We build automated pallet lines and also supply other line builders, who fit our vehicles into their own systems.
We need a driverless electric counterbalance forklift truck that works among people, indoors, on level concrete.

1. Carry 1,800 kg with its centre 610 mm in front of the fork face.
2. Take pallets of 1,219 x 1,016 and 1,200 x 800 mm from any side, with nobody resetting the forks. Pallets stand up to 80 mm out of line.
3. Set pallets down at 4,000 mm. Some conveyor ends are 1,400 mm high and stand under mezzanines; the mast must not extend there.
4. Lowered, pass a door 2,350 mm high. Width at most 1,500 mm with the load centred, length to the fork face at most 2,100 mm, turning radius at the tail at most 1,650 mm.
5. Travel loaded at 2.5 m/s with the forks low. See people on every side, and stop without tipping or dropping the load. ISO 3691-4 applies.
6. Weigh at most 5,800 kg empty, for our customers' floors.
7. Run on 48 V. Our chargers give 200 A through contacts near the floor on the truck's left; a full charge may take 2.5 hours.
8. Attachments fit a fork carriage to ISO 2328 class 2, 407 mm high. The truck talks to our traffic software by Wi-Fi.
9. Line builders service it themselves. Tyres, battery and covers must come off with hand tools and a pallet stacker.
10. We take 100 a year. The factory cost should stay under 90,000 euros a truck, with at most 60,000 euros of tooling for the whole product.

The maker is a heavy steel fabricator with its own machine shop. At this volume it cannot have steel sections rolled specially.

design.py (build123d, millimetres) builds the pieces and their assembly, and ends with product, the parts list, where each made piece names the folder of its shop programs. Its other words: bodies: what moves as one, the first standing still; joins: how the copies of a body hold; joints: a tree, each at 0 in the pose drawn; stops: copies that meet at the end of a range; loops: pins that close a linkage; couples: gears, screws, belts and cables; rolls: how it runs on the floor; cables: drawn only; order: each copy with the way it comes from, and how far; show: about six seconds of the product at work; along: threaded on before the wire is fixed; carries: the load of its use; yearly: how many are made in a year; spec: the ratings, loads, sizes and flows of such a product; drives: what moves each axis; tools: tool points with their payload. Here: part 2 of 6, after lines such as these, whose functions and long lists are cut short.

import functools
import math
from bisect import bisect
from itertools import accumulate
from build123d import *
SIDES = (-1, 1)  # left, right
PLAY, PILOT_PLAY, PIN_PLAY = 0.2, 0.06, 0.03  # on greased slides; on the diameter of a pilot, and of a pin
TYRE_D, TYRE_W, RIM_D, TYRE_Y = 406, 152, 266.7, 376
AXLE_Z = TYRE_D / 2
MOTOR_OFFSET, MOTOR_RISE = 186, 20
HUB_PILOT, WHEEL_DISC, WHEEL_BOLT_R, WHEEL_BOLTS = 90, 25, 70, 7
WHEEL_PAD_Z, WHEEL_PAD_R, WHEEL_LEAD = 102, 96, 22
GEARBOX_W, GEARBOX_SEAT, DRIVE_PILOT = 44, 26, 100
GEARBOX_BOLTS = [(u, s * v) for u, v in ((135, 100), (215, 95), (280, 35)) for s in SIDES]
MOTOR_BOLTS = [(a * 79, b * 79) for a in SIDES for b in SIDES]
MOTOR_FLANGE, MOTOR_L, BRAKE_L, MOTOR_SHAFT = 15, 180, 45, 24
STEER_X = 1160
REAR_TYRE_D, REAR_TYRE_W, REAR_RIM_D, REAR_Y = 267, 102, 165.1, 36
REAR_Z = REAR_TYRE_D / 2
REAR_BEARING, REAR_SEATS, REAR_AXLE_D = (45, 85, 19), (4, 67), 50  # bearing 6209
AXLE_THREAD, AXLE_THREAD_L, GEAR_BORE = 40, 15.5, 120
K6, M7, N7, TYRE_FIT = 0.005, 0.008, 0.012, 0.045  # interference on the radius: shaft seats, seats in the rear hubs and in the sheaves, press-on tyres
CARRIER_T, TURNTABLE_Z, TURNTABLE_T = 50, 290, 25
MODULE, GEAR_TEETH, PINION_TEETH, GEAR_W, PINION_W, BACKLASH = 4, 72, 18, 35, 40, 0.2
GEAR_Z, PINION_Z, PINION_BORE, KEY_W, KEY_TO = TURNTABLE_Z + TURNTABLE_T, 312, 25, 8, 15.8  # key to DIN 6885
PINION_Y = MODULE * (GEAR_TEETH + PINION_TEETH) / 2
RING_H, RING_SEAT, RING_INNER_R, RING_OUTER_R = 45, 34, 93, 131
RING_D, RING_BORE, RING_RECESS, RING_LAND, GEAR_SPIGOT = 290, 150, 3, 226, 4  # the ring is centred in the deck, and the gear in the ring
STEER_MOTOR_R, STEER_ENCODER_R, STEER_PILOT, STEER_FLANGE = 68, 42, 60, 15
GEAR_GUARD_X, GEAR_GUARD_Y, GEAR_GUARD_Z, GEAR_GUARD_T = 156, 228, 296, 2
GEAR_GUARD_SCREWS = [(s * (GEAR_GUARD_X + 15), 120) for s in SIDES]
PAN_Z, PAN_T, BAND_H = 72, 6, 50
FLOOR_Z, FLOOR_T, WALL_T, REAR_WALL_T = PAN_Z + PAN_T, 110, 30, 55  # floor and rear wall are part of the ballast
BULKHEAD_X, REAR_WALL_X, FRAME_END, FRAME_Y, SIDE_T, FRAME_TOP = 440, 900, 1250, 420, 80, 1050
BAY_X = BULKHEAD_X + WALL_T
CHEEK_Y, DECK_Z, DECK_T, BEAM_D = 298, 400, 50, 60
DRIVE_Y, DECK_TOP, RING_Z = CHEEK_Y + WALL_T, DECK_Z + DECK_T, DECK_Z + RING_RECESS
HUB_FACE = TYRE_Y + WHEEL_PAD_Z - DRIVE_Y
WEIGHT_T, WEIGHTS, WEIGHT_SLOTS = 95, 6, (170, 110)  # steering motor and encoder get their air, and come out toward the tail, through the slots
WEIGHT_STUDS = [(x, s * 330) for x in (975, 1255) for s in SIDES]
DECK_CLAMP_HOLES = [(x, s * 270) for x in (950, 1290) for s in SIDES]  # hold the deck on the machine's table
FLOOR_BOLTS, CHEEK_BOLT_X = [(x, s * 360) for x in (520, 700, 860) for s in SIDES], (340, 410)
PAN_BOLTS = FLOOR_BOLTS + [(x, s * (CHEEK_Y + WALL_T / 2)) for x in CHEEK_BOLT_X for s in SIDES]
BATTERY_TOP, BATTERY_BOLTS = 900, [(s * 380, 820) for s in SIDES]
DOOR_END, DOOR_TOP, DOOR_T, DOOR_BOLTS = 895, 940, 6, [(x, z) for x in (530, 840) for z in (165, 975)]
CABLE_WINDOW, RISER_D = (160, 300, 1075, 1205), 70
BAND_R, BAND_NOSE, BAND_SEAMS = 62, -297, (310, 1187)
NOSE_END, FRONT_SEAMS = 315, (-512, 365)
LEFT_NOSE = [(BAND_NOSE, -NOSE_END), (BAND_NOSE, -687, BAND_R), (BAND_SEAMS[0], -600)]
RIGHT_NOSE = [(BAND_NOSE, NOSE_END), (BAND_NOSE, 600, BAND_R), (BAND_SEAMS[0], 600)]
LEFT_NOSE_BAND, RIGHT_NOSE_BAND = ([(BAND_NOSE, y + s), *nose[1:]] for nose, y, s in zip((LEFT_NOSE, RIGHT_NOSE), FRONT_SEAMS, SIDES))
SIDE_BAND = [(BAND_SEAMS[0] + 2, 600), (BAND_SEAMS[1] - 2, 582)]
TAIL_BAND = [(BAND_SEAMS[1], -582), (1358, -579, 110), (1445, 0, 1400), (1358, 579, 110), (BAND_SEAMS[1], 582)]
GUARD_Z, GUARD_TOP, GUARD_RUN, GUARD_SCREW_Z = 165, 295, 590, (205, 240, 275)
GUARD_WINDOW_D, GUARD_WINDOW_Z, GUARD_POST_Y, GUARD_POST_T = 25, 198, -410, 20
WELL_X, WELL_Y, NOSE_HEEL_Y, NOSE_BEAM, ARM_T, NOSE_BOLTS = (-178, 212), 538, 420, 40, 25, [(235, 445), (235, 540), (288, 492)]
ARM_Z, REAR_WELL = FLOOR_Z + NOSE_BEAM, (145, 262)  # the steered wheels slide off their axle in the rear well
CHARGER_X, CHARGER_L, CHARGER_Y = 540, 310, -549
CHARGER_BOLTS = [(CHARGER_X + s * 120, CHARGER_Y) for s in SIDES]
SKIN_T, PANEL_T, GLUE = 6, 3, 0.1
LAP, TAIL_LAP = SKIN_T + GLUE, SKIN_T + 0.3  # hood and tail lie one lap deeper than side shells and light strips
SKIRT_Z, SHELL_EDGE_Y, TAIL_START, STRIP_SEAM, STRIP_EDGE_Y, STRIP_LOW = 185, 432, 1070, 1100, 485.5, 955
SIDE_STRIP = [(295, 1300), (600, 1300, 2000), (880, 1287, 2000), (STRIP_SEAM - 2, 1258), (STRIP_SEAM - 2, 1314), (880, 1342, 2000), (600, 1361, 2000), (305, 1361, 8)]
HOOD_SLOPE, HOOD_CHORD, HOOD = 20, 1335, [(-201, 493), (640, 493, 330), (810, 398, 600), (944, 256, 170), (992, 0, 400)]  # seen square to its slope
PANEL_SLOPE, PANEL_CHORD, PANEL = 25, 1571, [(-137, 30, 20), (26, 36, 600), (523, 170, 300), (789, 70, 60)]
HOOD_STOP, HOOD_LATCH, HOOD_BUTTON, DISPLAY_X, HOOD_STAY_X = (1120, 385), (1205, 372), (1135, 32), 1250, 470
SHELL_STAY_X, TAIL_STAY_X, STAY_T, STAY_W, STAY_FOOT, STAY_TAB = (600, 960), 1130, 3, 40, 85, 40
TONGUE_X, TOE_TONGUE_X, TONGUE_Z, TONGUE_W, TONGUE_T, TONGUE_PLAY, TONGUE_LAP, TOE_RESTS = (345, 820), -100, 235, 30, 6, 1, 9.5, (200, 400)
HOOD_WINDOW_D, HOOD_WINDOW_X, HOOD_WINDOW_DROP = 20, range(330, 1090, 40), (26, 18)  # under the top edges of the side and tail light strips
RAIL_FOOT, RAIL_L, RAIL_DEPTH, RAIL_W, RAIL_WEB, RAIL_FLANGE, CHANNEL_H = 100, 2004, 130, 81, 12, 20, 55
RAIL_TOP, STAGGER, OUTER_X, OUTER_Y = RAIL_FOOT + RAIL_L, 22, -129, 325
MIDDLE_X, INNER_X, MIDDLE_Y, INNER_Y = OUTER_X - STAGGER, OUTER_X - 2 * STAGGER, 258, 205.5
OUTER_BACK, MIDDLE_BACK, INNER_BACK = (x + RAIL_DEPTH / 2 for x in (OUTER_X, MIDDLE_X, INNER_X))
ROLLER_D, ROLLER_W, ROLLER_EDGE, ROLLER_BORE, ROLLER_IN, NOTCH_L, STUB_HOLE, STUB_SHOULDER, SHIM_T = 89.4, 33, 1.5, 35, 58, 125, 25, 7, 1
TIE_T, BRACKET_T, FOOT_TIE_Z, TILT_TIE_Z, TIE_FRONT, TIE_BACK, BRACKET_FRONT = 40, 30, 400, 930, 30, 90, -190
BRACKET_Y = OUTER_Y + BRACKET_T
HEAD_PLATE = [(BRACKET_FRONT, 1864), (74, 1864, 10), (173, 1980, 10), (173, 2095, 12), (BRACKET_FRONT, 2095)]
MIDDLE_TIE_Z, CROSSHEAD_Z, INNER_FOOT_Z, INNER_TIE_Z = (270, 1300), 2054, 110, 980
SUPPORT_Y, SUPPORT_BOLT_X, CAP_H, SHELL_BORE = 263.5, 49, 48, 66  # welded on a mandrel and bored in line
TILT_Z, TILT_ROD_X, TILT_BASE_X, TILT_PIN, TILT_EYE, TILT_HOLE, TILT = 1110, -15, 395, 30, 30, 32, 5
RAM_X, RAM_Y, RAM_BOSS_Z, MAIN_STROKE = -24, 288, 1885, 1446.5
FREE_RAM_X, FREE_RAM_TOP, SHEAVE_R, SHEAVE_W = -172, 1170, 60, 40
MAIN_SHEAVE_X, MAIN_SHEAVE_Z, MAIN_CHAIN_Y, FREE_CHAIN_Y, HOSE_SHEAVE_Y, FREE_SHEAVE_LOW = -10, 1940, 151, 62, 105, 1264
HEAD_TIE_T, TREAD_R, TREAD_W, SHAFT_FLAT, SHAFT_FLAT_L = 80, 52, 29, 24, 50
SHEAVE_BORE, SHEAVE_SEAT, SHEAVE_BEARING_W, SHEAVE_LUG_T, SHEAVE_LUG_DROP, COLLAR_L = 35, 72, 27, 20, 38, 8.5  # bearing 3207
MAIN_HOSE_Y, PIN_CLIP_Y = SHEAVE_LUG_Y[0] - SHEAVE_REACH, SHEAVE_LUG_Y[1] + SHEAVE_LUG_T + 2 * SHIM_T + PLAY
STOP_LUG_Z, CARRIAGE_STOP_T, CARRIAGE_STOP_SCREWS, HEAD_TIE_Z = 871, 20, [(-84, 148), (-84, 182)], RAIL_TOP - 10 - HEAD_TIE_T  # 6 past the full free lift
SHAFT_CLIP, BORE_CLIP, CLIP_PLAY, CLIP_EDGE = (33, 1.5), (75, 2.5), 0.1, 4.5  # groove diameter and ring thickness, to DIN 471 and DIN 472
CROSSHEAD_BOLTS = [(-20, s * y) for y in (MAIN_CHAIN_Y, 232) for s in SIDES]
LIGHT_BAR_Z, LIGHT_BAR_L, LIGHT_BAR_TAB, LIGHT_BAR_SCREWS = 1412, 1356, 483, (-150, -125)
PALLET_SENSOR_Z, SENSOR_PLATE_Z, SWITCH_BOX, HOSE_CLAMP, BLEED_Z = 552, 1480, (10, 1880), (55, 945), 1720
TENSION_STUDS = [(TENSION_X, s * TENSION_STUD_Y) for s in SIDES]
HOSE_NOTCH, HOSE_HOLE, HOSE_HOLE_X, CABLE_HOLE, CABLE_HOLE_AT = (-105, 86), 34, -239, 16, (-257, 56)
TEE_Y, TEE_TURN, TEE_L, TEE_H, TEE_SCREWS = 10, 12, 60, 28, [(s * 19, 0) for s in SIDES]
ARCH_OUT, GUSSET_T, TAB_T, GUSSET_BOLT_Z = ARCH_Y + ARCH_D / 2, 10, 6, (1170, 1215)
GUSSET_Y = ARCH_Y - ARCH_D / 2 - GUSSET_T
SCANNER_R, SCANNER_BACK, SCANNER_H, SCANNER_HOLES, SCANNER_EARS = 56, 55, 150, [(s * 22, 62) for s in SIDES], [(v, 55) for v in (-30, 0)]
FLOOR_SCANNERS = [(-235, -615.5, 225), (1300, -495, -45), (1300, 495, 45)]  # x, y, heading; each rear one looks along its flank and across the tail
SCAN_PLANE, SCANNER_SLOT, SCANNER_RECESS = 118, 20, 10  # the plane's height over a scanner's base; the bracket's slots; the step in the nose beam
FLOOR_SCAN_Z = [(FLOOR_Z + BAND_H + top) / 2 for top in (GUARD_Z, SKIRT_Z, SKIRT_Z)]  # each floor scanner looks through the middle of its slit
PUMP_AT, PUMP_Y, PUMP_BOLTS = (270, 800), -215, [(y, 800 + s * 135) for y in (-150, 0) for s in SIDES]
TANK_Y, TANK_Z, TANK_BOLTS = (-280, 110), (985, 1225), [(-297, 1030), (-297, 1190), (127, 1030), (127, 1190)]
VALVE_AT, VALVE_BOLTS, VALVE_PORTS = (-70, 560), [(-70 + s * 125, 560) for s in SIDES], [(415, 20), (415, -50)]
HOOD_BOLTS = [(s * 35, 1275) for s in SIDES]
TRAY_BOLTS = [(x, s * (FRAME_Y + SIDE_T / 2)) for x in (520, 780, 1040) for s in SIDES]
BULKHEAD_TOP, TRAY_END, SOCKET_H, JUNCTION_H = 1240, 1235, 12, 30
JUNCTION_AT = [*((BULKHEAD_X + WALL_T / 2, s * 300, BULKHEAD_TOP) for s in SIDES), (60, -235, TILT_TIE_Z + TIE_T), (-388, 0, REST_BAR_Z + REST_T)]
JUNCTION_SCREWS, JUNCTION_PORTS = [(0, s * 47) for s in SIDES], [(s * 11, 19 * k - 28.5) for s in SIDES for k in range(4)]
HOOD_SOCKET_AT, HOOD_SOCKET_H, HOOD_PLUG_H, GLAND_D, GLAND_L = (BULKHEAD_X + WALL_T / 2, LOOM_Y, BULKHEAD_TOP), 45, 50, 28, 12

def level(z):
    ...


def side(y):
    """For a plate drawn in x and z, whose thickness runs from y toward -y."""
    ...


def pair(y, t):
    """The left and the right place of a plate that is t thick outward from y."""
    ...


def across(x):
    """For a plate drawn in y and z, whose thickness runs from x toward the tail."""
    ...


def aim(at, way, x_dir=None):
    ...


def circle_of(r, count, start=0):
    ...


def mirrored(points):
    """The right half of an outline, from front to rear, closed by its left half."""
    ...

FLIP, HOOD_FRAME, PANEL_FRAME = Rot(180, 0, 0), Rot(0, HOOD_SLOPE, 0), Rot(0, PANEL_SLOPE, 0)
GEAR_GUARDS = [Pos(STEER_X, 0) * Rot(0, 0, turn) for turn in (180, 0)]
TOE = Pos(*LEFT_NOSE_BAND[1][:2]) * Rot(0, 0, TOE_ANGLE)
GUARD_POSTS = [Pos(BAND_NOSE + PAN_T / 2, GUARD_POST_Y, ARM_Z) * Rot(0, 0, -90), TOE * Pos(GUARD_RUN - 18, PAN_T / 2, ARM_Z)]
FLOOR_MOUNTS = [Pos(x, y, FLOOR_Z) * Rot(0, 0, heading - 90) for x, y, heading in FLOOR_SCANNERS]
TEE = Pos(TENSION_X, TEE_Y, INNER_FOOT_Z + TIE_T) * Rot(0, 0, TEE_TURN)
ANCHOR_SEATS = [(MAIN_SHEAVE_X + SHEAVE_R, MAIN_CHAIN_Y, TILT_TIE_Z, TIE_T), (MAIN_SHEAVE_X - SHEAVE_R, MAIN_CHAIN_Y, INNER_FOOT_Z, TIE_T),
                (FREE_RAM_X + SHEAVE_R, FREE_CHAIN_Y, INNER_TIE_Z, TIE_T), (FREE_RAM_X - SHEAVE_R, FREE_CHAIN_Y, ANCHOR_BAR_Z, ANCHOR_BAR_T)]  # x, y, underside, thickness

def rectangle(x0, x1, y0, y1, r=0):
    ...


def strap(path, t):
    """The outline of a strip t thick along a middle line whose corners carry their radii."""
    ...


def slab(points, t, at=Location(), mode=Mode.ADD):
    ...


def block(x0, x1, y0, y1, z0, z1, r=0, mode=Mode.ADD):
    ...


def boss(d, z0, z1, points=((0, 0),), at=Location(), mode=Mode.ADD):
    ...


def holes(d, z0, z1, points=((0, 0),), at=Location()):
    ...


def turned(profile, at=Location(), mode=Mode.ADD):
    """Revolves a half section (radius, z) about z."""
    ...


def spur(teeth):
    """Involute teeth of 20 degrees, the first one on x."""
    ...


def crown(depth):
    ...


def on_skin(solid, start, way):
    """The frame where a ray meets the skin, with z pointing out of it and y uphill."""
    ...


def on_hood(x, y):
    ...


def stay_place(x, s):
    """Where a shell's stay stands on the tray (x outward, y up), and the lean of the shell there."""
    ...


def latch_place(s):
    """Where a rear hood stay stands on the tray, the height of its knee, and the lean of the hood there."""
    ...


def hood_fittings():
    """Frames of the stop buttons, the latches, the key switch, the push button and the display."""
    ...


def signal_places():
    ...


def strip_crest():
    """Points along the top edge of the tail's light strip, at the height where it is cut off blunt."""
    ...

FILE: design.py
@functools.cache
def hood_windows():
    """Frames of the holes through which the LED rope lights the strips, from the right front round the tail to the left front."""
    top = [p[:2] for p in SIDE_STRIP[:3:-1]]
    edge = lambda x: next(za + (zb - za) * (x - xa) / (xb - xa) for (xa, za), (xb, zb) in zip(top, top[1:]) if x <= xb)
    right = [on_skin(crown(LAP), (x, 900, edge(x) - HOOD_WINDOW_DROP[0]), (0, -1, 0)) for x in HOOD_WINDOW_X]
    for p in sorted((p for p in strip_crest()[1::2] if p.Y > 0 and p.X > STRIP_SEAM + HOOD_WINDOW_D), key=lambda p: p.X):
        at = Plane(on_skin(crown(0), (p.X, p.Y, RAIL_TOP), (0, 0, -1)))
        right.append(on_skin(crown(LAP), at.origin - at.y_dir * HOOD_WINDOW_DROP[1], -at.z_dir))
    return right + [aim((at.origin.X, -at.origin.Y, at.origin.Z), (at.z_dir.X, -at.z_dir.Y, at.z_dir.Z)) for at in map(Plane, right[::-1])]


def make_hood():
    back = HOOD_FRAME.inverse()
    with BuildPart() as hood:
        slab(mirrored(HOOD), 400, level(HOOD_CHORD))
        add(back * crown(LAP), mode=Mode.INTERSECT)
        add(back * crown(LAP + SKIN_T), mode=Mode.SUBTRACT)
        for at, d in zip(hood_fittings(), (22.5, 22.5, 7, 7, 22.5, 22.5, 22.5)):  # 22 mm panel devices to IEC 60947-5-1
            holes(d, -15, 10, at=back * at)
        for at in signal_places():
            holes(10, -15, 10, at=back * at)
        with Locations(*(back * at for at in hood_windows())):
            Cylinder(HOOD_WINDOW_D / 2, 24, mode=Mode.SUBTRACT)
    return hood.part


def make_display_panel():
    back = PANEL_FRAME.inverse()
    with BuildPart() as panel:
        slab(mirrored(PANEL), 200, level(PANEL_CHORD))
        add(back * crown(SKIN_T - PANEL_T), mode=Mode.INTERSECT)
        add(back * crown(SKIN_T), mode=Mode.SUBTRACT)
        for at in hood_fittings()[4:]:
            holes(22.5, -15, 10, at=back * at)
    return panel.part


def signal_lens(points, at, depth):
    with BuildPart() as lens:
        slab(points, depth, at)
        add(crown(0), mode=Mode.INTERSECT)
        add(crown(SKIN_T), mode=Mode.SUBTRACT)
    return lens.part


FRONT_LENS = [(362, 1428, 10), (548, 1408, 10), (548, 1430, 10), (362, 1452, 10)]
REAR_LENS = [(1075, 425, 8), (1185, 425, 130), (1255, 392, 8), (1264, 411, 8), (1190, 446, 150), (1075, 446, 8)]
HOOD_GRIP = [(1314, 358, 4), (1272, 335, 20), (1300, 268, 20), (1352, 284, 4)]


def make_left_front_signal():
    return signal_lens(FRONT_LENS, pair(300, 300)[0], 300)


def make_right_front_signal():
    return signal_lens(FRONT_LENS, pair(300, 300)[1], 300)


def make_left_rear_signal():
    return signal_lens([(x, -y, r) for x, y, r in REAR_LENS], level(1100), 400)


def make_right_rear_signal():
    return signal_lens(REAR_LENS, level(1100), 400)


def make_left_hood_grip():
    return signal_lens([(x, -y, r) for x, y, r in HOOD_GRIP], level(1000), 400)


def make_right_hood_grip():
    return signal_lens(HOOD_GRIP, level(1000), 400)


def make_signal_led():
    with BuildPart() as unit:
        turned([(0, -20), (4.95, -20), (4.95, -0.6, 0.5), (0, -0.6)])
    return unit.part


def leaning(x, y, lean, run):
    return x - run * math.sin(math.radians(lean)), y + run * math.cos(math.radians(lean))


def stay(path):
    with BuildPart() as part:
        slab(strap([(-STAY_FOOT, STAY_T / 2), (0, STAY_T / 2, 1.5 * STAY_T), *path], STAY_T), STAY_W, level(-STAY_W / 2))
        holes(9, -STAY_T, 0, [(15 - STAY_FOOT, 0)], side(0))
    return part.part


def make_shell_stay():
    return stay([leaning(0, STAY_T / 2, stay_place(SHELL_STAY_X[0], 1)[1], 1.2 * STAY_TAB)])


def make_tail_stay():
    return stay([leaning(0, STAY_T / 2, stay_place(TAIL_STAY_X, 1)[1], 1.2 * STAY_TAB)])


def make_skirt_tongue():  # drops between a band of the base guard and a post, and takes a step on the shell down to them
    w, pad = TONGUE_W / 2, SKIRT_Z + 5
    half = [(w, FLOOR_Z + BAND_H - TONGUE_LAP, 3), (w, pad, 8), (2 * w, pad, 4), (2 * w, TONGUE_Z + 40, 4)]
    with BuildPart() as tongue:
        slab([*half, *((-p[0], *p[1:]) for p in half[::-1])], TONGUE_T)
    return tongue.part


def make_skirt_post():  # its ledge lies under the tongue
    with BuildPart() as post:
        slab([(0, TONGUE_T - 1), (NOSE_BEAM, TONGUE_T - 1), (NOSE_BEAM, 0), (BAND_H + 4, 0), (BAND_H + 14, -5), (BAND_H + 14, -12), (0, -45)], PAN_T)
    return post.part


def make_toe_post():
    top = BAND_H - NOSE_BEAM
    with BuildPart() as post:
        slab([(0, 0), (top + 4, 0), (top + 14, -5), (top + 14, -12), (0, -26)], PAN_T)
    return post.part


def make_toe_rest():  # backs the left toe against a push and a step
    with BuildPart() as rest:
        slab([(0, GUARD_TOP - 50), (30, GUARD_TOP - 20, 8), (30, GUARD_TOP + 16, 4), (9, GUARD_TOP + 16, 4), (8, GUARD_TOP, 1.5), (0, GUARD_TOP)], PAN_T)
    return rest.part


def clinch_seat():
    _, knee, lean = latch_place(1)
    return aim((*leaning(0, knee, lean, STAY_TAB / 2), 0), (-math.cos(math.radians(lean)), -math.sin(math.radians(lean)), 0)) * level(STAY_T / 2)


def make_rear_hood_stay():
    _, knee, lean = latch_place(1)
    with BuildPart() as part:
        add(stay([(0, knee, 1.5 * STAY_T), leaning(0, knee, lean, STAY_TAB - 6)]))
        holes(8.7, -STAY_T, 0, at=clinch_seat())
    return part.part


def make_front_hood_stay():
    at, x = Plane(on_hood(HOOD_STAY_X, 0)), BULKHEAD_X - STAY_T / 2
    middle = at.origin - at.z_dir * (SKIN_T + GLUE + STAY_T / 2)
    knee = middle + at.y_dir * (x - middle.X) / at.y_dir.X
    end = knee - at.y_dir * 60
    with BuildPart() as part:
        slab(strap([(x, HOOD_BOLTS[0][1] - 20), (x, round(knee.Z, 1), 1.5 * STAY_T), (round(end.X, 1), round(end.Z, 1))], STAY_T), 110, level(-55))
        holes(9, -STAY_T, STAY_T, [(z, y) for y, z in HOOD_BOLTS], across(x))
    return part.part


# ---------------------------------------------------------------- chassis

def make_floor_plate():
    with BuildPart() as plate:
        block(BAY_X, REAR_WALL_X + REAR_WALL_T, -FRAME_Y, FRAME_Y, 0, FLOOR_T)
        holes(12, 0, 28, FLOOR_BOLTS)
    return plate.part


def make_bulkhead():
    y = FRAME_Y + SIDE_T
    half = [(y, FLOOR_Z), (y, FRAME_TOP), (GUSSET_Y, FRAME_TOP, 10), (GUSSET_Y, BULKHEAD_TOP), (110, BULKHEAD_TOP, 20), (70, 1300, 15)]
    with BuildPart() as plate:
        slab([*half, *((-p[0], *p[1:]) for p in half[::-1])], WALL_T)
        block(*CABLE_WINDOW, 0, WALL_T, 30, Mode.SUBTRACT)
        holes(6, 0, 16, [(y + v, WALL_T / 2) for _, y, _ in (*JUNCTION_AT[:2], HOOD_SOCKET_AT) for _, v in JUNCTION_SCREWS], side(BULKHEAD_TOP))
        holes(13.5, 0, WALL_T, BATTERY_BOLTS)
        holes(12, 0, WALL_T, PUMP_BOLTS)
        holes(10, 0, WALL_T, VALVE_BOLTS)
        holes(8, 0, WALL_T, TANK_BOLTS + HOOD_BOLTS)
        for s in SIDES:
            holes(12, s * GUSSET_Y, s * (GUSSET_Y - 28), [(z, WALL_T / 2) for z in GUSSET_BOLT_Z], across(0))
    return plate.part


def side_plate(doorway=()):
    step = REAR_WALL_X + REAR_WALL_T
    with BuildPart() as plate:
        slab([(BAY_X, FLOOR_Z), (step, FLOOR_Z), (step, DECK_Z - 20, 40), (FRAME_END, DECK_Z - 20, 20), (FRAME_END, FRAME_TOP, 20), (BAY_X, FRAME_TOP), *doorway], SIDE_T)
        holes(10, 0, 25, [(x, SIDE_T / 2) for x, _ in TRAY_BOLTS[::2]], side(FRAME_TOP))
        if doorway:
            holes(10, 0, 22, DOOR_BOLTS)
    return plate.part


def make_side_plate():
    return side_plate()


def make_door_frame():
    sill = FLOOR_Z + FLOOR_T
    return side_plate([(BAY_X, DOOR_TOP), (DOOR_END, DOOR_TOP, 10), (DOOR_END, sill, 10), (BAY_X, sill)])


def make_battery_door():  # 18 kg, lifted off by its hand holes
    (front, low), *_, (rear, high) = DOOR_BOLTS
    with BuildPart() as door:
        block(front - 82, rear + 82, low - 20, high + 20, 0, DOOR_T, 15)
        holes(11, 0, DOOR_T, DOOR_BOLTS)
        for x in (front + 50, rear - 50):
            block(x - 55, x + 55, 780, 814, 0, DOOR_T, 16, Mode.SUBTRACT)
    return door.part


def make_rear_wall():
    with BuildPart() as plate:
        block(-FRAME_Y, FRAME_Y, FLOOR_Z + FLOOR_T, DECK_Z, 0, REAR_WALL_T)
    return plate.part


def about(x, y, points):
    return [(x + u, y + v) for u, v in points]


def make_steering_deck():
    with BuildPart() as plate:
        slab(mirrored([(REAR_WALL_X, FRAME_Y), (1300, FRAME_Y, 40), (1350, 200, 100)]), DECK_T)
        turned(rectangle(RING_LAND / 2, (RING_D + PILOT_PLAY) / 2, 0, RING_RECESS), Pos(STEER_X, 0), Mode.SUBTRACT)
        holes(STEER_PILOT, 0, DECK_T, [(STEER_X, s * PINION_Y) for s in SIDES])
        holes(10, 0, RING_RECESS + 28, about(STEER_X, 0, circle_of(RING_OUTER_R, 8, 22.5)))
        holes(10, DECK_T - 24, DECK_T, about(STEER_X, -PINION_Y, circle_of(STEER_MOTOR_R, 4)))
        holes(6, DECK_T - 16, DECK_T, about(STEER_X, PINION_Y, circle_of(STEER_ENCODER_R, 2)))
        holes(20, 0, DECK_T, WEIGHT_STUDS)
        holes(8.5, 0, DECK_T, DECK_CLAMP_HOLES)
        for at in GEAR_GUARDS:
            holes(6, 0, 16, GEAR_GUARD_SCREWS, at)
    return plate.part


def make_drive_cheek():
    drive = Pos(0, AXLE_Z) * Rot(0, 0, MOTOR_RISE)
    with BuildPart() as plate:
        slab([(-48, 160, 25), (110, FLOOR_Z, 40), (BULKHEAD_X, FLOOR_Z), (BULKHEAD_X, 470), (210, 470, 40), (125, 378, 30), (60, 365, 30), (-48, 250, 25)], WALL_T)
        holes(BEAM_D + 0.2, 0, WALL_T, at=drive)
        holes(DRIVE_PILOT, 0, WALL_T, [(MOTOR_OFFSET, 0)], drive)
        holes(16, 0, WALL_T, GEARBOX_BOLTS, drive)
        holes(10, 0, WALL_T, about(MOTOR_OFFSET, 0, MOTOR_BOLTS), drive)
        holes(12, -28, 0, [(x, WALL_T / 2) for x in CHEEK_BOLT_X], side(FLOOR_Z))
    return plate.part


def make_guard_arm():
    with BuildPart() as arm:
        slab([(BULKHEAD_X, DRIVE_Y), (BULKHEAD_X, 485), (350, 500, 20), (310, 565, 15), (WELL_X[1], 565, 10), (WELL_X[1], NOSE_HEEL_Y, 10), (300, DRIVE_Y)], ARM_T)
        holes(13.5, 0, ARM_T, NOSE_BOLTS)
    return arm.part


def make_axle_beam():
    with BuildPart() as beam:
        boss(BEAM_D, 8 - DRIVE_Y, DRIVE_Y - 8)
    return beam.part


def make_tilt_lug():
    with BuildPart() as lug:
        slab([(BULKHEAD_X, TILT_Z - 55), (BULKHEAD_X, TILT_Z + 55), (TILT_BASE_X - 35, TILT_Z + 35, 25), (TILT_BASE_X - 35, TILT_Z - 35, 25)], BRACKET_T)
        holes(TILT_HOLE, 0, BRACKET_T, [(TILT_BASE_X, TILT_Z)])
    return lug.part


def make_tilt_stub():
    r, end = TILT_PIN / 2 - 0.03, 2 + TILT_EYE + PLAY
    with BuildPart() as stub:
        turned([(0, -24), (TILT_HOLE / 2 - 0.9, -24), (TILT_HOLE / 2 - 0.1, -23.2), (TILT_HOLE / 2 - 0.1, 0), (21, 0), (21, 2 - PLAY), (r, 2 - PLAY), (r, end - 1), (r - 1, end), (0, end)])
        holes(10, end - 22, end)
    return stub.part


def make_counterweight():
    y = FRAME_Y - 5
    with BuildPart() as plate:
        slab(mirrored([(REAR_WALL_X + 5, y, 10), (1345, y, 120), (1380, 0, 1000)]), WEIGHT_T)
        with BuildSketch():
            for s, w in zip(SIDES, WEIGHT_SLOTS):
                with Locations((STEER_X + 150, s * PINION_Y)):
                    SlotCenterToCenter(300, w)
        extrude(amount=WEIGHT_T, mode=Mode.SUBTRACT)
        holes(24, 0, WEIGHT_T, WEIGHT_STUDS)
    return plate.part


# ---------------------------------------------------------------- base guard

def floor_screws():
    return [at * Pos(s * 22, -SCANNER_BACK - 28, 4) for at in FLOOR_MOUNTS for s in SIDES]


def make_guard_pan():
    rim = [(SIDE_BAND[0][0], -SIDE_BAND[0][1]), *TAIL_BAND[1:-1], SIDE_BAND[0]]
    with BuildPart() as pan:
        slab(strap(rim, 2 * PAN_T)[:len(rim)], PAN_T)
        holes(410, 0, PAN_T, [(STEER_X, 0)])
        block(STEER_X - REAR_WELL[0], STEER_X + REAR_WELL[0], -REAR_WELL[1], REAR_WELL[1], 0, PAN_T, 20, Mode.SUBTRACT)
        holes(13.5, 0, PAN_T, PAN_BOLTS)
        holes(9, 0, PAN_T, CHARGER_BOLTS)
        holes(6, 0, PAN_T, [(at.position.X, at.position.Y) for at in floor_screws()[2:]])
    return pan.part


def nose_edge(s, gap):
    """The line that runs gap inside the middle of a nose's bands, from the mast to the side band."""
    edges = strap(RIGHT_NOSE if s > 0 else LEFT_NOSE, 2 * abs(gap))
    return edges[:3] if s * gap > 0 else edges[:2:-1]


def nose_pan(s):
    rim, (front, rear) = nose_edge(s, -PAN_T), WELL_X
    with BuildPart() as pan:
        slab([*rim, (rim[-1][0], s * NOSE_HEEL_Y, 5), (rear, s * NOSE_HEEL_Y, 10), (rear, s * WELL_Y, 20), (front, s * WELL_Y, 20), (front, s * NOSE_END, 10)], PAN_T)
        if s < 0:
            holes(6, 0, PAN_T, [(at.position.X, at.position.Y) for at in floor_screws()[:2]])
    return pan.part


def make_left_nose_pan():
    return nose_pan(-1)


def make_right_nose_pan():
    return nose_pan(1)


def nose_beam(s):
    rim, (start, corner, end), x = nose_edge(s, PAN_T / 2), nose_edge(s, PAN_T / 2 + NOSE_BEAM), WELL_X[1]
    throat = (x, corner[1] + (end[1] - corner[1]) * (x - corner[0]) / (end[0] - corner[0]), 15)
    with BuildPart() as beam:
        slab([*rim, (rim[-1][0], s * NOSE_HEEL_Y, 5), (x, s * NOSE_HEEL_Y, 10), throat, corner, start], NOSE_BEAM)
        holes(12, 0, NOSE_BEAM, [(u, s * v) for u, v in NOSE_BOLTS])
        if s < 0:  # a step for the cap of the front scanner
            u, v, _ = FLOOR_SCANNERS[0]
            block(u - 2 * BAND_R, u + BAND_R, v - 2 * BAND_R, v + BAND_R, NOSE_BEAM - SCANNER_RECESS, NOSE_BEAM, mode=Mode.SUBTRACT)
    return beam.part


def make_left_nose_beam():
    return nose_beam(-1)


def make_right_nose_beam():
    return nose_beam(1)


def band(path):
    with BuildPart() as part:
        slab(strap(path, PAN_T), BAND_H)
    return part.part


def make_left_nose_band():
    return band(LEFT_NOSE_BAND)


def make_right_nose_band():
    return band(RIGHT_NOSE_BAND)


def make_left_front_band():
    return band([(0, 0), (-FRONT_SEAMS[0] - NOSE_END - 1, 0)])


def make_right_front_band():
    return band([(0, 0), (FRONT_SEAMS[1] - NOSE_END - 1, 0)])


def make_tail_band():
    return band(TAIL_BAND)


def make_side_band():
    return band([(0, 0), (round(math.dist(*SIDE_BAND)), 0)])


def make_guard_post():
    with BuildPart() as post:
        block(-15, 15, 0, 20, 0, GUARD_TOP - 5 - ARM_Z)
        holes(8, -20, 0, [(0, z - ARM_Z) for z in GUARD_SCREW_Z], side(0))
    return post.part


def make_front_guard_post():  # its foot stands back in the mast's shadow, out of the scanner's field
    x, top = BAND_NOSE + PAN_T / 2, GUARD_TOP - 5
    with BuildPart() as post:
        slab([(-236, FLOOR_Z), (-206, FLOOR_Z), (-210, 190, 30), (-260, top, 8), (x, top), (x, 190), (-236, 178, 10)], GUARD_POST_T)
        holes(8, 0, 22, [(z, GUARD_POST_T / 2) for z in GUARD_SCREW_Z], across(x))
    return post.part


def guard_screws():
    return [post * Pos(0, -PAN_T, z - ARM_Z) * Rot(90, 0, 0) for post in GUARD_POSTS for z in GUARD_SCREW_Z]


def make_scanner_guard():
    end = (TOE * Pos(GUARD_RUN, 0)).position
    with BuildPart() as guard:
        slab(strap([(BAND_NOSE, -390), LEFT_NOSE_BAND[1], (end.X, end.Y)], PAN_T), GUARD_TOP - GUARD_Z, level(GUARD_Z))
        slab([(445, 0), (445, SKIRT_Z, 5), (GUARD_RUN + 10, SKIRT_Z), (GUARD_RUN + 10, 0)], 20, TOE * side(10), Mode.SUBTRACT)
        for at in guard_screws():
            holes(9, -PAN_T, 0, at=at)
        holes(GUARD_WINDOW_D, -BAND_R - PAN_T, 2 * PAN_T - BAND_R, [(0, GUARD_WINDOW_Z - FLOOR_Z)], FLOOR_MOUNTS[0] * side(0))  # for the scanner's display
    return guard.part


def make_floor_scanner_bracket():
    y, top = -SCANNER_BACK - 2, BAND_H + SCANNER_H - 45
    with BuildPart() as bracket:
        slab(strap([(y, top), (y, 2, 6), (y - 38, 2)], 4), 70, across(-35))
        with BuildSketch(Plane(side(y))):  # the scan plane is set to its slit in these slots
            with Locations(*((x, sum(FLOOR_SCAN_Z[:2]) / 2 + SCAN_PLANE - FLOOR_Z - z) for x, z in SCANNER_HOLES)):
                SlotCenterToCenter(SCANNER_SLOT, 5.5, rotation=90)
        extrude(amount=4, both=True, mode=Mode.SUBTRACT)
        holes(6.6, 0, 4, [(s * 22, -SCANNER_BACK - 28) for s in SIDES])
    return bracket.part


def make_charge_plate():
    with BuildPart() as unit:
        block(-CHARGER_L / 2, CHARGER_L / 2, -38, 38, 0, SKIRT_Z - 2 - FLOOR_Z, 4)
        for z in (62, 84):
            block(-CHARGER_L / 2, CHARGER_L / 2, -39, -36, z, z + 3, mode=Mode.SUBTRACT)
        holes(8, 0, 20, [(x - CHARGER_X, 0) for x, _ in CHARGER_BOLTS])
    return unit.part


# ---------------------------------------------------------------- traction drives

def make_gearbox_housing():
    with BuildPart() as unit:
        with BuildSketch():
            Circle(143)
            with Locations((MOTOR_OFFSET, 0)):
                Circle(125)
            Polygon((14, -142), (MOTOR_OFFSET + 12, -124), (MOTOR_OFFSET + 12, 124), (14, 142), align=None)
        extrude(amount=GEARBOX_W)
        boss(200, GEARBOX_W, HUB_FACE - 25)
        boss(DRIVE_PILOT - 0.06, -12, 0, [(MOTOR_OFFSET, 0)])
        holes(272, 7.9, 36.1)
        holes(120.06, 36, HUB_FACE)
        holes(102, 7.9, 36.1, [(MOTOR_OFFSET, 0)])
        holes(44.06, -12, 8, [(MOTOR_OFFSET, 0)])
        holes(17.5, 0, GEARBOX_W, GEARBOX_BOLTS)
        holes(26, GEARBOX_SEAT, GEARBOX_W, GEARBOX_BOLTS)
    return unit.part


def make_gearbox_hub():
    r = HUB_PILOT / 2 - 0.03
    with BuildPart() as unit:
        turned([(0, 8), (135, 8), (135, 36), (60, 36), (60, HUB_FACE - 24), (95, HUB_FACE - 24), (95, HUB_FACE), (r, HUB_FACE), (r, HUB_FACE + 14), (r - 1, HUB_FACE + 15), (0, HUB_FACE + 15)])
        holes(14, HUB_FACE - 24, HUB_FACE, circle_of(WHEEL_BOLT_R, WHEEL_BOLTS))
    return unit.part


def make_gearbox_pinion():
    bore = MOTOR_SHAFT / 2 + 0.01
    with BuildPart() as unit:
        turned([(bore, 18), (22, 18), (22, 38), (50, 38), (50, 66), (0, 66), (0, 45), (bore, 45)])
        block(0, MOTOR_SHAFT / 2 + 3.3, -KEY_W / 2, KEY_W / 2, 18, 45, mode=Mode.SUBTRACT)
    return unit.part


def make_traction_stator():
    with BuildPart() as unit:
        boss(190, -MOTOR_L, 0)
        with Locations(*(Rot(0, 0, a) * level(-MOTOR_FLANGE / 2) for a in (45, 135))):
            Box(2 * math.hypot(*MOTOR_BOLTS[0]), 28, MOTOR_FLANGE)
        boss(28, -MOTOR_FLANGE, 0, MOTOR_BOLTS)
        boss(DRIVE_PILOT - 0.06, 0, 8)
        block(85, 125, -40, 40, -150, -60, 6)
        holes(112, -MOTOR_L + 24, -24)
        holes(MOTOR_SHAFT + 0.06, -MOTOR_L, 8)
        holes(11, -MOTOR_FLANGE, 0, MOTOR_BOLTS)
    return unit.part


def make_traction_rotor():
    with BuildPart() as unit:
        boss(MOTOR_SHAFT, -MOTOR_L - BRAKE_L - 15, 40)
        block(0, MOTOR_SHAFT / 2 + 3, 0.02 - KEY_W / 2, KEY_W / 2 - 0.02, 19, 39)
        boss(110, -MOTOR_L + 24.1, -24.1)
        boss(120, -MOTOR_L - 16, -MOTOR_L - 8)
    return unit.part


def make_traction_brake():
    with BuildPart() as unit:
        boss(160, -MOTOR_L - BRAKE_L, -MOTOR_L)
        holes(124, -MOTOR_L - 16.3, -MOTOR_L - 7.7)
        holes(MOTOR_SHAFT + 2, -MOTOR_L - BRAKE_L, -MOTOR_L)
    return unit.part


def make_traction_encoder():
    with BuildPart() as unit:
        boss(62, -MOTOR_L - BRAKE_L - 24, -MOTOR_L - BRAKE_L)
        holes(MOTOR_SHAFT + 1, -MOTOR_L - BRAKE_L - 17, -MOTOR_L - BRAKE_L)
    return unit.part


def wheel_hollow(s):
    """The cast faces of the wheel's outer (1) or inner side, from the rim to the pad."""
    r, pad = RIM_D / 2, WHEEL_PAD_Z + WHEEL_DISC * (s > 0)
    return [(r - 20, TYRE_W) if s > 0 else (r - 19, 0), (r - 23, pad - s * 3, 6), (WHEEL_PAD_R + 2, pad - s * 3, 3), (WHEEL_PAD_R, pad)]


def make_drive_wheel():
    r, disc, pilot = RIM_D / 2 + TYRE_FIT, WHEEL_PAD_Z, HUB_PILOT / 2
    with BuildPart() as wheel:
        turned([(r - 2, 0), (r - 0.5, 1.5), (r - 0.5, WHEEL_LEAD - 2), (r, WHEEL_LEAD), (r, TYRE_W - 2), (r - 2, TYRE_W), *wheel_hollow(1), (pilot, disc + WHEEL_DISC), (pilot, disc + 1), (pilot + 1, disc), *wheel_hollow(-1)[::-1]])
        holes(15.5, disc, disc + WHEEL_DISC, circle_of(WHEEL_BOLT_R, WHEEL_BOLTS))
    return wheel.part


def tyre(d, w, bore):
    with BuildPart() as part:
        turned([(bore / 2, 0), (d / 2 - 25, 0), (d / 2, 6, 8), (d / 2, w - 6, 8), (d / 2 - 25, w), (bore / 2, w)])
    return part.part


def make_drive_tyre():
    return tyre(TYRE_D, TYRE_W, RIM_D)


# ---------------------------------------------------------------- steering

def make_slewing_outer_ring():
    with BuildPart() as ring:
        turned([(115, -RING_H), (RING_D / 2, -RING_H), (RING_D / 2, -1), (RING_D / 2 - 1, 0), (115, 0), (115, -16), (121, -22), (115, -28)])
        holes(11, -RING_H, 0, circle_of(RING_OUTER_R, 8, 22.5))
        holes(17, -RING_H, -RING_SEAT, circle_of(RING_OUTER_R, 8, 22.5))
    return ring.part


def make_slewing_inner_ring():
    with BuildPart() as ring:
        turned([(RING_BORE / 2, -RING_H - 5), (114.95, -RING_H - 5), (114.95, -28), (120.95, -22), (114.95, -16), (114.95, -5), (RING_BORE / 2, -5)])
        holes(12, -RING_H - 5, -20, circle_of(RING_INNER_R, 6, 30))
    return ring.part


def gear_hub():
    """The half section of the land that bears on the slewing ring, and of the spigot in its bore."""
    r, land, end = (RING_BORE - PILOT_PLAY) / 2, GEAR_W + RING_RECESS, GEAR_W + RING_RECESS + GEAR_SPIGOT
    return [(RING_LAND / 2, GEAR_W), (RING_LAND / 2, land), (r, land), (r, end - 1), (r - 1, end), (GEAR_BORE / 2, end), (GEAR_BORE / 2, GEAR_W)]


def make_steering_gear():
    with BuildPart() as gear:
        extrude(spur(GEAR_TEETH), amount=GEAR_W, dir=(0, 0, 1))
        holes(GEAR_BORE, 0, GEAR_W)
        turned(gear_hub())
        holes(13.5, 0, GEAR_W + RING_RECESS, circle_of(RING_INNER_R, 6, 30))
    return gear.part


def make_steering_pinion():
    with BuildPart() as gear:
        extrude(spur(PINION_TEETH), amount=PINION_W, dir=(0, 0, 1))
        holes(PINION_BORE, 0, PINION_W)
        block(0, KEY_TO, -KEY_W / 2, KEY_W / 2, 0, PINION_W, mode=Mode.SUBTRACT)
    return gear.part


def make_turntable():
    with BuildPart() as plate:
        boss(230, 0, TURNTABLE_T)
        holes(13.5, 0, TURNTABLE_T, circle_of(RING_INNER_R, 6, 30))
    return plate.part


def make_wheel_carrier():
    with BuildPart() as plate:
        slab([(-70, TURNTABLE_Z), (-70, 70, 60), (70, 70, 60), (70, TURNTABLE_Z)], CARRIER_T)
        holes(REAR_AXLE_D, 0, CARRIER_T, [(0, REAR_Z)])
    return plate.part


def make_rear_axle():  # it stands still under its load, so the inner rings are a slip fit on it, and the nuts clamp them
    r, seat, end = (REAR_BEARING[0] - PIN_PLAY) / 2, REAR_Y + REAR_SEATS[0] - 0.5, REAR_Y + REAR_SEATS[1] + REAR_BEARING[2] - 1
    crest, tip = AXLE_THREAD / 2, end + AXLE_THREAD_L
    half = [(REAR_AXLE_D / 2 + 0.025, seat - 2), (REAR_AXLE_D / 2 - 0.5, seat), (r, seat), (r, end - 1), (r - 1, end), (crest - 1.2, end), (crest - 1.2, end + 3), (crest, end + 3),
            (crest, tip - 1.5), (crest - 1.5, tip), (0, tip)]
    with BuildPart() as axle:
        turned([*half, *((x, -z) for x, z in half[::-1])])
    return axle.part

def make_rear_hub():  # its seats are finished after the tyre is pressed on; they take 13 um of the bearings' 18 to 36 of clearance
    r, seat, (inner, outer) = REAR_RIM_D / 2 + TYRE_FIT, REAR_BEARING[1] / 2 - M7, REAR_SEATS
    with BuildPart() as hub:
        turned([(seat + 1, 0), (r - 2, 0), (r, 2), (r, REAR_TYRE_W - 2), (r - 2, REAR_TYRE_W), (seat + 1, REAR_TYRE_W), (seat, REAR_TYRE_W - 1), (seat, outer),
                (seat - 4, outer), (seat - 4, inner + REAR_BEARING[2]), (seat, inner + REAR_BEARING[2]), (seat, 1)])
    return hub.part


def make_rear_tyre():
    return tyre(REAR_TYRE_D, REAR_TYRE_W, REAR_RIM_D)


def ring(bore, d, w):
    with BuildPart() as part:
        boss(d, 0, w)
        holes(bore, 0, w)
    return part.part


def make_axle_collar():
    return ring(REAR_AXLE_D + 0.2, 56, REAR_Y + REAR_SEATS[0] - CARRIER_T / 2)


def make_bearing_sleeve():
    return ring(REAR_BEARING[0] + 0.2, 54, REAR_SEATS[1] - REAR_SEATS[0] - REAR_BEARING[2])


def make_gear_guard():
    x, y, z, t = GEAR_GUARD_X, GEAR_GUARD_Y, GEAR_GUARD_Z, GEAR_GUARD_T
    r, top = 1.5 * t, DECK_Z - t / 2
    with BuildPart() as guard:
        slab(strap([(-x - 28, top), (-x, top, r), (-x, z, r), (x, z, r), (x, top, r), (x + 28, top)], t), y - r - 1, side(y - r))
        slab(strap([(y - 20, z), (y, z, r), (y, top - 2)], t), 2 * (x - 12), across(12 - x))
        for s in SIDES:  # bend reliefs
            block(*sorted((s * (x - 12), s * (x - 9))), y - r - 4, y, z - t, z + t, mode=Mode.SUBTRACT)
        holes(238, z - t, z + t)
        holes(6.6, DECK_Z - t, DECK_Z, GEAR_GUARD_SCREWS)
    return guard.part


def make_wheel_bearing_inner():
    with BuildPart() as part:
        turned([(22.5, 0, 0.6), (28, 0), (28, 5), (32, 9.5), (28, 14), (28, 19), (22.5, 19, 0.6)])
    return part.part


def make_wheel_bearing_outer():
    with BuildPart() as part:
        turned([(28.05, 0), (42.5, 0, 1), (42.5, 19, 1), (28.05, 19), (28.05, 14), (32.05, 9.5), (28.05, 5)])
    return part.part


def make_axle_nut():
    with BuildPart() as nut:
        turned([(20, 0), (26, 0), (29, 3), (29, 9), (20, 9)])
        with PolarLocations(29, 4):
            Box(5, 6, 20, mode=Mode.SUBTRACT)
    return nut.part


def make_hub_cap():
    r = REAR_BEARING[1] / 2 + 2 * N7
    with BuildPart() as cap:
        turned([(r - 1.5, -8), (r, -8), (r, 4, 3), (0, 4), (0, 2.5), (r - 1.5, 2.5, 1.5)])
    return cap.part


def steering_unit(flange, bolt, bolts, sizes):
    with BuildPart() as unit:
        boss(flange, 0, STEER_FLANGE)
        boss(STEER_PILOT - PILOT_PLAY, -DECK_T, 0)
        for d, z0, z1 in sizes:
            boss(d, z0, z1)
        holes(32.06, -DECK_T, 30)
        holes(44, 30, 40.2)
        holes(bolt, 0, STEER_FLANGE, bolts)
    return unit.part


STEER_TOP = DECK_TOP + 400


def make_steering_gearmotor():
    return steering_unit(160, 11, circle_of(STEER_MOTOR_R, 4), [(100, STEER_FLANGE, 150), (112, 150, 330), (90, 330, 375), (58, 375, STEER_TOP - DECK_TOP)])


def make_steering_encoder():
    return steering_unit(100, 6.6, circle_of(STEER_ENCODER_R, 2), [(58, STEER_FLANGE, 100)])


def make_steering_shaft():
    top = DECK_TOP - PINION_Z
    with BuildPart() as shaft:
        boss(PINION_BORE - 0.02, 0.5, PINION_W)
        boss(32, PINION_W, top + 30.1)
        boss(42, top + 30.1, top + 40.1)
        block(0, KEY_TO - 0.3, -KEY_W / 2 + 0.02, KEY_W / 2 - 0.02, 4, PINION_W - 4)
        holes(10, 0, 26)
    return shaft.part


def make_end_washer():
    return ring(11, 42, 4)


# ---------------------------------------------------------------- mast
# A rail lies along x with z toward the mast's middle; front is the side of y on which the forks are.

def notch(x0, y, z0, z1):
    """Takes a flange away beside the web, where a roller stands."""
    block(x0, x0 + NOTCH_L, *sorted((y * (RAIL_DEPTH / 2 - RAIL_FLANGE), y * RAIL_DEPTH / 2)), z0, z1, mode=Mode.SUBTRACT)


def outer_rail(front):
    with BuildPart() as rail:
        block(0, RAIL_L, -RAIL_DEPTH / 2, RAIL_DEPTH / 2, 0, CHANNEL_H)
        block(0, RAIL_L, RAIL_FLANGE - RAIL_DEPTH / 2, RAIL_DEPTH / 2 - RAIL_FLANGE, RAIL_FLANGE, CHANNEL_H, mode=Mode.SUBTRACT)
        notch(RAIL_L - NOTCH_L, front, RAIL_FLANGE, CHANNEL_H)
        holes(STUB_HOLE, 0, RAIL_FLANGE, [(RAIL_L - ROLLER_IN, front * STAGGER)])
    return rail.part


def nested_rail(front, middle):
    with BuildPart() as rail:
        block(0, RAIL_L, -RAIL_DEPTH / 2, RAIL_DEPTH / 2, -RAIL_W / 2, RAIL_W / 2)
        for s in SIDES:
            z0, z1 = sorted((s * RAIL_WEB / 2, s * RAIL_W / 2))
            block(0, RAIL_L, RAIL_FLANGE - RAIL_DEPTH / 2, RAIL_DEPTH / 2 - RAIL_FLANGE, z0, z1, mode=Mode.SUBTRACT)
            if middle or s < 0:
                notch(RAIL_L - NOTCH_L, front, z0, z1)
            if s < 0:  # the inner side is a track right down to the foot
                notch(0, -front, z0, z1)
        holes(STUB_HOLE, -RAIL_WEB / 2, RAIL_WEB / 2, [(ROLLER_IN, -front * STAGGER)] + middle * [(RAIL_L - ROLLER_IN, front * STAGGER)])
    return rail.part


def make_left_outer_rail():
    return outer_rail(-1)


def make_right_outer_rail():
    return outer_rail(1)


def make_left_middle_rail():
    return nested_rail(-1, True)


def make_right_middle_rail():
    return nested_rail(1, True)


def make_left_inner_rail():
    return nested_rail(-1, False)


def make_right_inner_rail():
    return nested_rail(1, False)


def welded_stub(shoulder, seat):
    spigot = STUB_HOLE / 2 - 0.1
    with BuildPart() as stub:
        turned([(0, -8), (spigot - 0.8, -8), (spigot, -7.2), (spigot, 0), (21.5, 0), (21.5, shoulder), (seat[0][0], shoulder), *seat])
    return stub.part


def make_roller_stub():
    r, end = ROLLER_BORE / 2 + K6, STUB_SHOULDER + ROLLER_W - 2
    return welded_stub(STUB_SHOULDER - SHIM_T, [(r, end - 1), (r - 1, end), (0, end)])


def make_roller_shim():  # chosen at assembly, to set the side play of the stages
    return ring(ROLLER_BORE + 0.1, 45, SHIM_T)


def clipped_seat(z, r=SHEAVE_BORE / 2 + K6):
    """The end of a sheave's seat, with a circlip groove that begins at z."""
    floor, groove, end = SHAFT_CLIP[0] / 2, z + SHAFT_CLIP[1] + CLIP_PLAY, z + CLIP_EDGE
    return [(r, z), (floor, z), (floor, groove), (r, groove), (r, end - 0.5), (r - 0.5, end), (0, end)]


def make_sheave_pin():  # it stands still under its load, so lugs and bearings are a slip fit on it
    r, head = (SHEAVE_BORE - PIN_PLAY) / 2, MAIN_HOSE_Y - SHEAVE_BEARING_W / 2
    with BuildPart() as pin:
        turned([(0, head - 5), (21, head - 5), (21.5, head - 4.5), (21.5, head), (r, head), *clipped_seat(PIN_CLIP_Y, r)])
    return pin.part


def make_sheave_collar():
    return ring(SHEAVE_BORE + 0.2, 43, COLLAR_L)


def make_sheave_shim():  # chosen at assembly, to leave 0.2 to 0.5 of end play
    return ring(SHEAVE_BORE + 0.1, 45, SHIM_T)


def make_mast_roller():
    r = ROLLER_D / 2
    with BuildPart() as roller:
        turned([(ROLLER_BORE / 2, 0, 1), (r, 0, ROLLER_EDGE), (r, ROLLER_W, ROLLER_EDGE), (33, ROLLER_W), (33, ROLLER_W - 2), (ROLLER_BORE / 2, ROLLER_W - 2)])
    return roller.part


def light_bar_screws(z):
    return [(x, z) for x in LIGHT_BAR_SCREWS]


def make_mast_head_plate():
    with BuildPart() as plate:
        slab(HEAD_PLATE, BRACKET_T)
        holes(9, 0, BRACKET_T, [(RAM_X, RAM_BOSS_Z)])
        holes(6, 0, BRACKET_T, [*light_bar_screws(LIGHT_BAR_Z + LIGHT_BAR_TAB), SWITCH_BOX])
    return plate.part


def make_mast_head_tube():
    with BuildPart() as tube:
        block(-40, 40, -40, 40, -OUTER_Y, OUTER_Y, 12)
        block(-34, 34, -34, 34, -OUTER_Y, OUTER_Y, 6, Mode.SUBTRACT)
    return tube.part


def make_tilt_bracket():
    with BuildPart() as plate:
        slab([(BRACKET_FRONT, 910), (TIE_BACK, 910, 10), (TIE_BACK, 985, 10), (TILT_ROD_X + 37, 1010, 20), (TILT_ROD_X + 37, TILT_Z + 37, 30),
              (TILT_ROD_X - 37, TILT_Z + 37, 25), (TILT_ROD_X - 55, 1100, 15), (BRACKET_FRONT, 1100)], BRACKET_T)
        block(-145, -85, 962, 1068, 0, BRACKET_T, 29, Mode.SUBTRACT)
        holes(TILT_HOLE, 0, BRACKET_T, [(TILT_ROD_X, TILT_Z)])
        holes(6, 0, BRACKET_T, light_bar_screws(LIGHT_BAR_Z - LIGHT_BAR_TAB))
        holes(8, 0, BRACKET_T, [HOSE_CLAMP])
    return plate.part


def anchor_holes(k):
    x, y, _, t = ANCHOR_SEATS[k]
    holes(17.5, 0, t, [(x, s * y) for s in SIDES])


def make_tilt_tie():
    with BuildPart() as plate:
        block(TIE_FRONT, TIE_BACK, -OUTER_Y, OUTER_Y, 0, TIE_T)
        holes(6, TIE_T - 16, TIE_T, about(*JUNCTION_AT[2][:2], JUNCTION_SCREWS))
        anchor_holes(0)
    return plate.part


def make_mast_foot_tie():
    inside = [(TIE_FRONT, 260, 8), (OUTER_BACK, 260), (OUTER_BACK, OUTER_Y, -3), (BRACKET_FRONT, OUTER_Y)]
    with BuildPart() as plate:
        slab(mirrored([*inside, (BRACKET_FRONT, BRACKET_Y), (TIE_BACK, BRACKET_Y, 40)]), TIE_T)
        holes(20.5, 0, TIE_T, [(RAM_X, s * RAM_Y) for s in SIDES])
    return plate.part


def make_mast_support():
    x, top = -OUTER_BACK, FOOT_TIE_Z - AXLE_Z
    with BuildPart() as plate:
        slab([(-x, 0), (x, 0), (x, 50, 20), (10, top), (-x, top)], BRACKET_T)
        holes(SHELL_BORE, 0, BRACKET_T)
        holes(12, -28, 0, [(s * SUPPORT_BOLT_X, BRACKET_T / 2) for s in SIDES], side(0))
    return plate.part


def make_support_cap():
    with BuildPart() as cap:
        block(-62, 62, -CAP_H, 0, 0, BRACKET_T)
        holes(SHELL_BORE, 0, BRACKET_T)
        holes(13.5, 0, CAP_H, [(s * SUPPORT_BOLT_X, BRACKET_T / 2) for s in SIDES], side(0))
    return cap.part


def make_half_shell():
    r, seat = BEAM_D / 2 + 0.05, SHELL_BORE / 2
    with BuildPart() as shell:
        turned([(r, -2.8), (seat + 5, -2.8), (seat + 5, 0), (seat, 0), (seat, BRACKET_T), (seat + 5, BRACKET_T), (seat + 5, BRACKET_T + 2.8), (r, BRACKET_T + 2.8)])
        split(bisect_by=Plane.XZ, keep=Keep.BOTTOM)
    return shell.part


def middle_tie(front, back, bolted):
    with BuildPart() as plate:
        slab(mirrored([(front, 220, 15), (MIDDLE_BACK, 220), (MIDDLE_BACK, 250), (back, 250, 10)]), TIE_T)
        if bolted:
            holes(16, 0, TIE_T, CROSSHEAD_BOLTS)
    return plate.part


def make_middle_tie():
    return middle_tie(-40, 0, False)


def make_middle_head_tie():
    return middle_tie(MAIN_SHEAVE_X - 38, MAIN_SHEAVE_X + 38, True)


def make_sheave_lug():  # two straddle each chain sheave, and pull straight on their welds
    top = CROSSHEAD_Z - TIE_T - MAIN_SHEAVE_Z
    with BuildPart() as lug:
        slab([(-30, -SHEAVE_LUG_DROP, 25), (30, -SHEAVE_LUG_DROP, 25), (30, top), (-30, top)], SHEAVE_LUG_T)
        holes(SHEAVE_BORE, 0, SHEAVE_LUG_T)
        holes(8, 0, SHEAVE_LUG_DROP, [(0, SHEAVE_LUG_T / 2)], side(0))  # a set screw keeps the pin from turning
    return lug.part


def make_lift_crosshead():
    with BuildPart() as plate:
        slab(mirrored([(-60, RAM_Y + 30, 15), (10, RAM_Y + 30, 15), (40, 230, 30)]), TIE_T)
        holes(17.5, 0, TIE_T, CROSSHEAD_BOLTS + [(RAM_X, s * RAM_Y) for s in SIDES])
    return plate.part


def make_inner_foot_plate():
    tip = INNER_Y - RAIL_W / 2
    with BuildPart() as plate:
        slab(mirrored([(INNER_BACK - RAIL_DEPTH, tip), (INNER_BACK, tip, -3), (INNER_BACK, 214), (-44, 190, 15)]), TIE_T)
        holes(17.5, 0, TIE_T, [(FREE_RAM_X, 0)])
        holes(10, 0, TIE_T, TENSION_STUDS)
        holes(6, -16, 0, TEE_SCREWS, level(-INNER_FOOT_Z) * TEE)
        anchor_holes(1)
    return plate.part


def make_ram_cradle():
    with BuildPart() as plate:
        slab([(-108, 0), (108, 0), (108, 195, 8), (78, 195, 8), (66, 50, 45), (-66, 50, 45), (-78, 195, 8), (-108, 195, 8)], 15)
    return plate.part


def make_inner_tie():  # the lines to the free lift's sheaves pass in its notches
    x, y = HOSE_NOTCH
    with BuildPart() as plate:
        slab(mirrored([(FREE_RAM_X + 10, y, 8), (x, y, 8), (x, 130), (INNER_BACK, 145), (INNER_BACK, 214), (-84, 214, 5)]), TIE_T)
        holes(91, 0, TIE_T, [(FREE_RAM_X, 0)])
        anchor_holes(2)
    return plate.part


def make_inner_head_tie():
    with BuildPart() as plate:
        slab(mirrored([(-92, 135, 8), (INNER_BACK, 160), (INNER_BACK, 214), (-66, 214, 10)]), HEAD_TIE_T)
        holes(11, 0, HEAD_TIE_T, mirrored(CARRIAGE_STOP_SCREWS))
    return plate.part
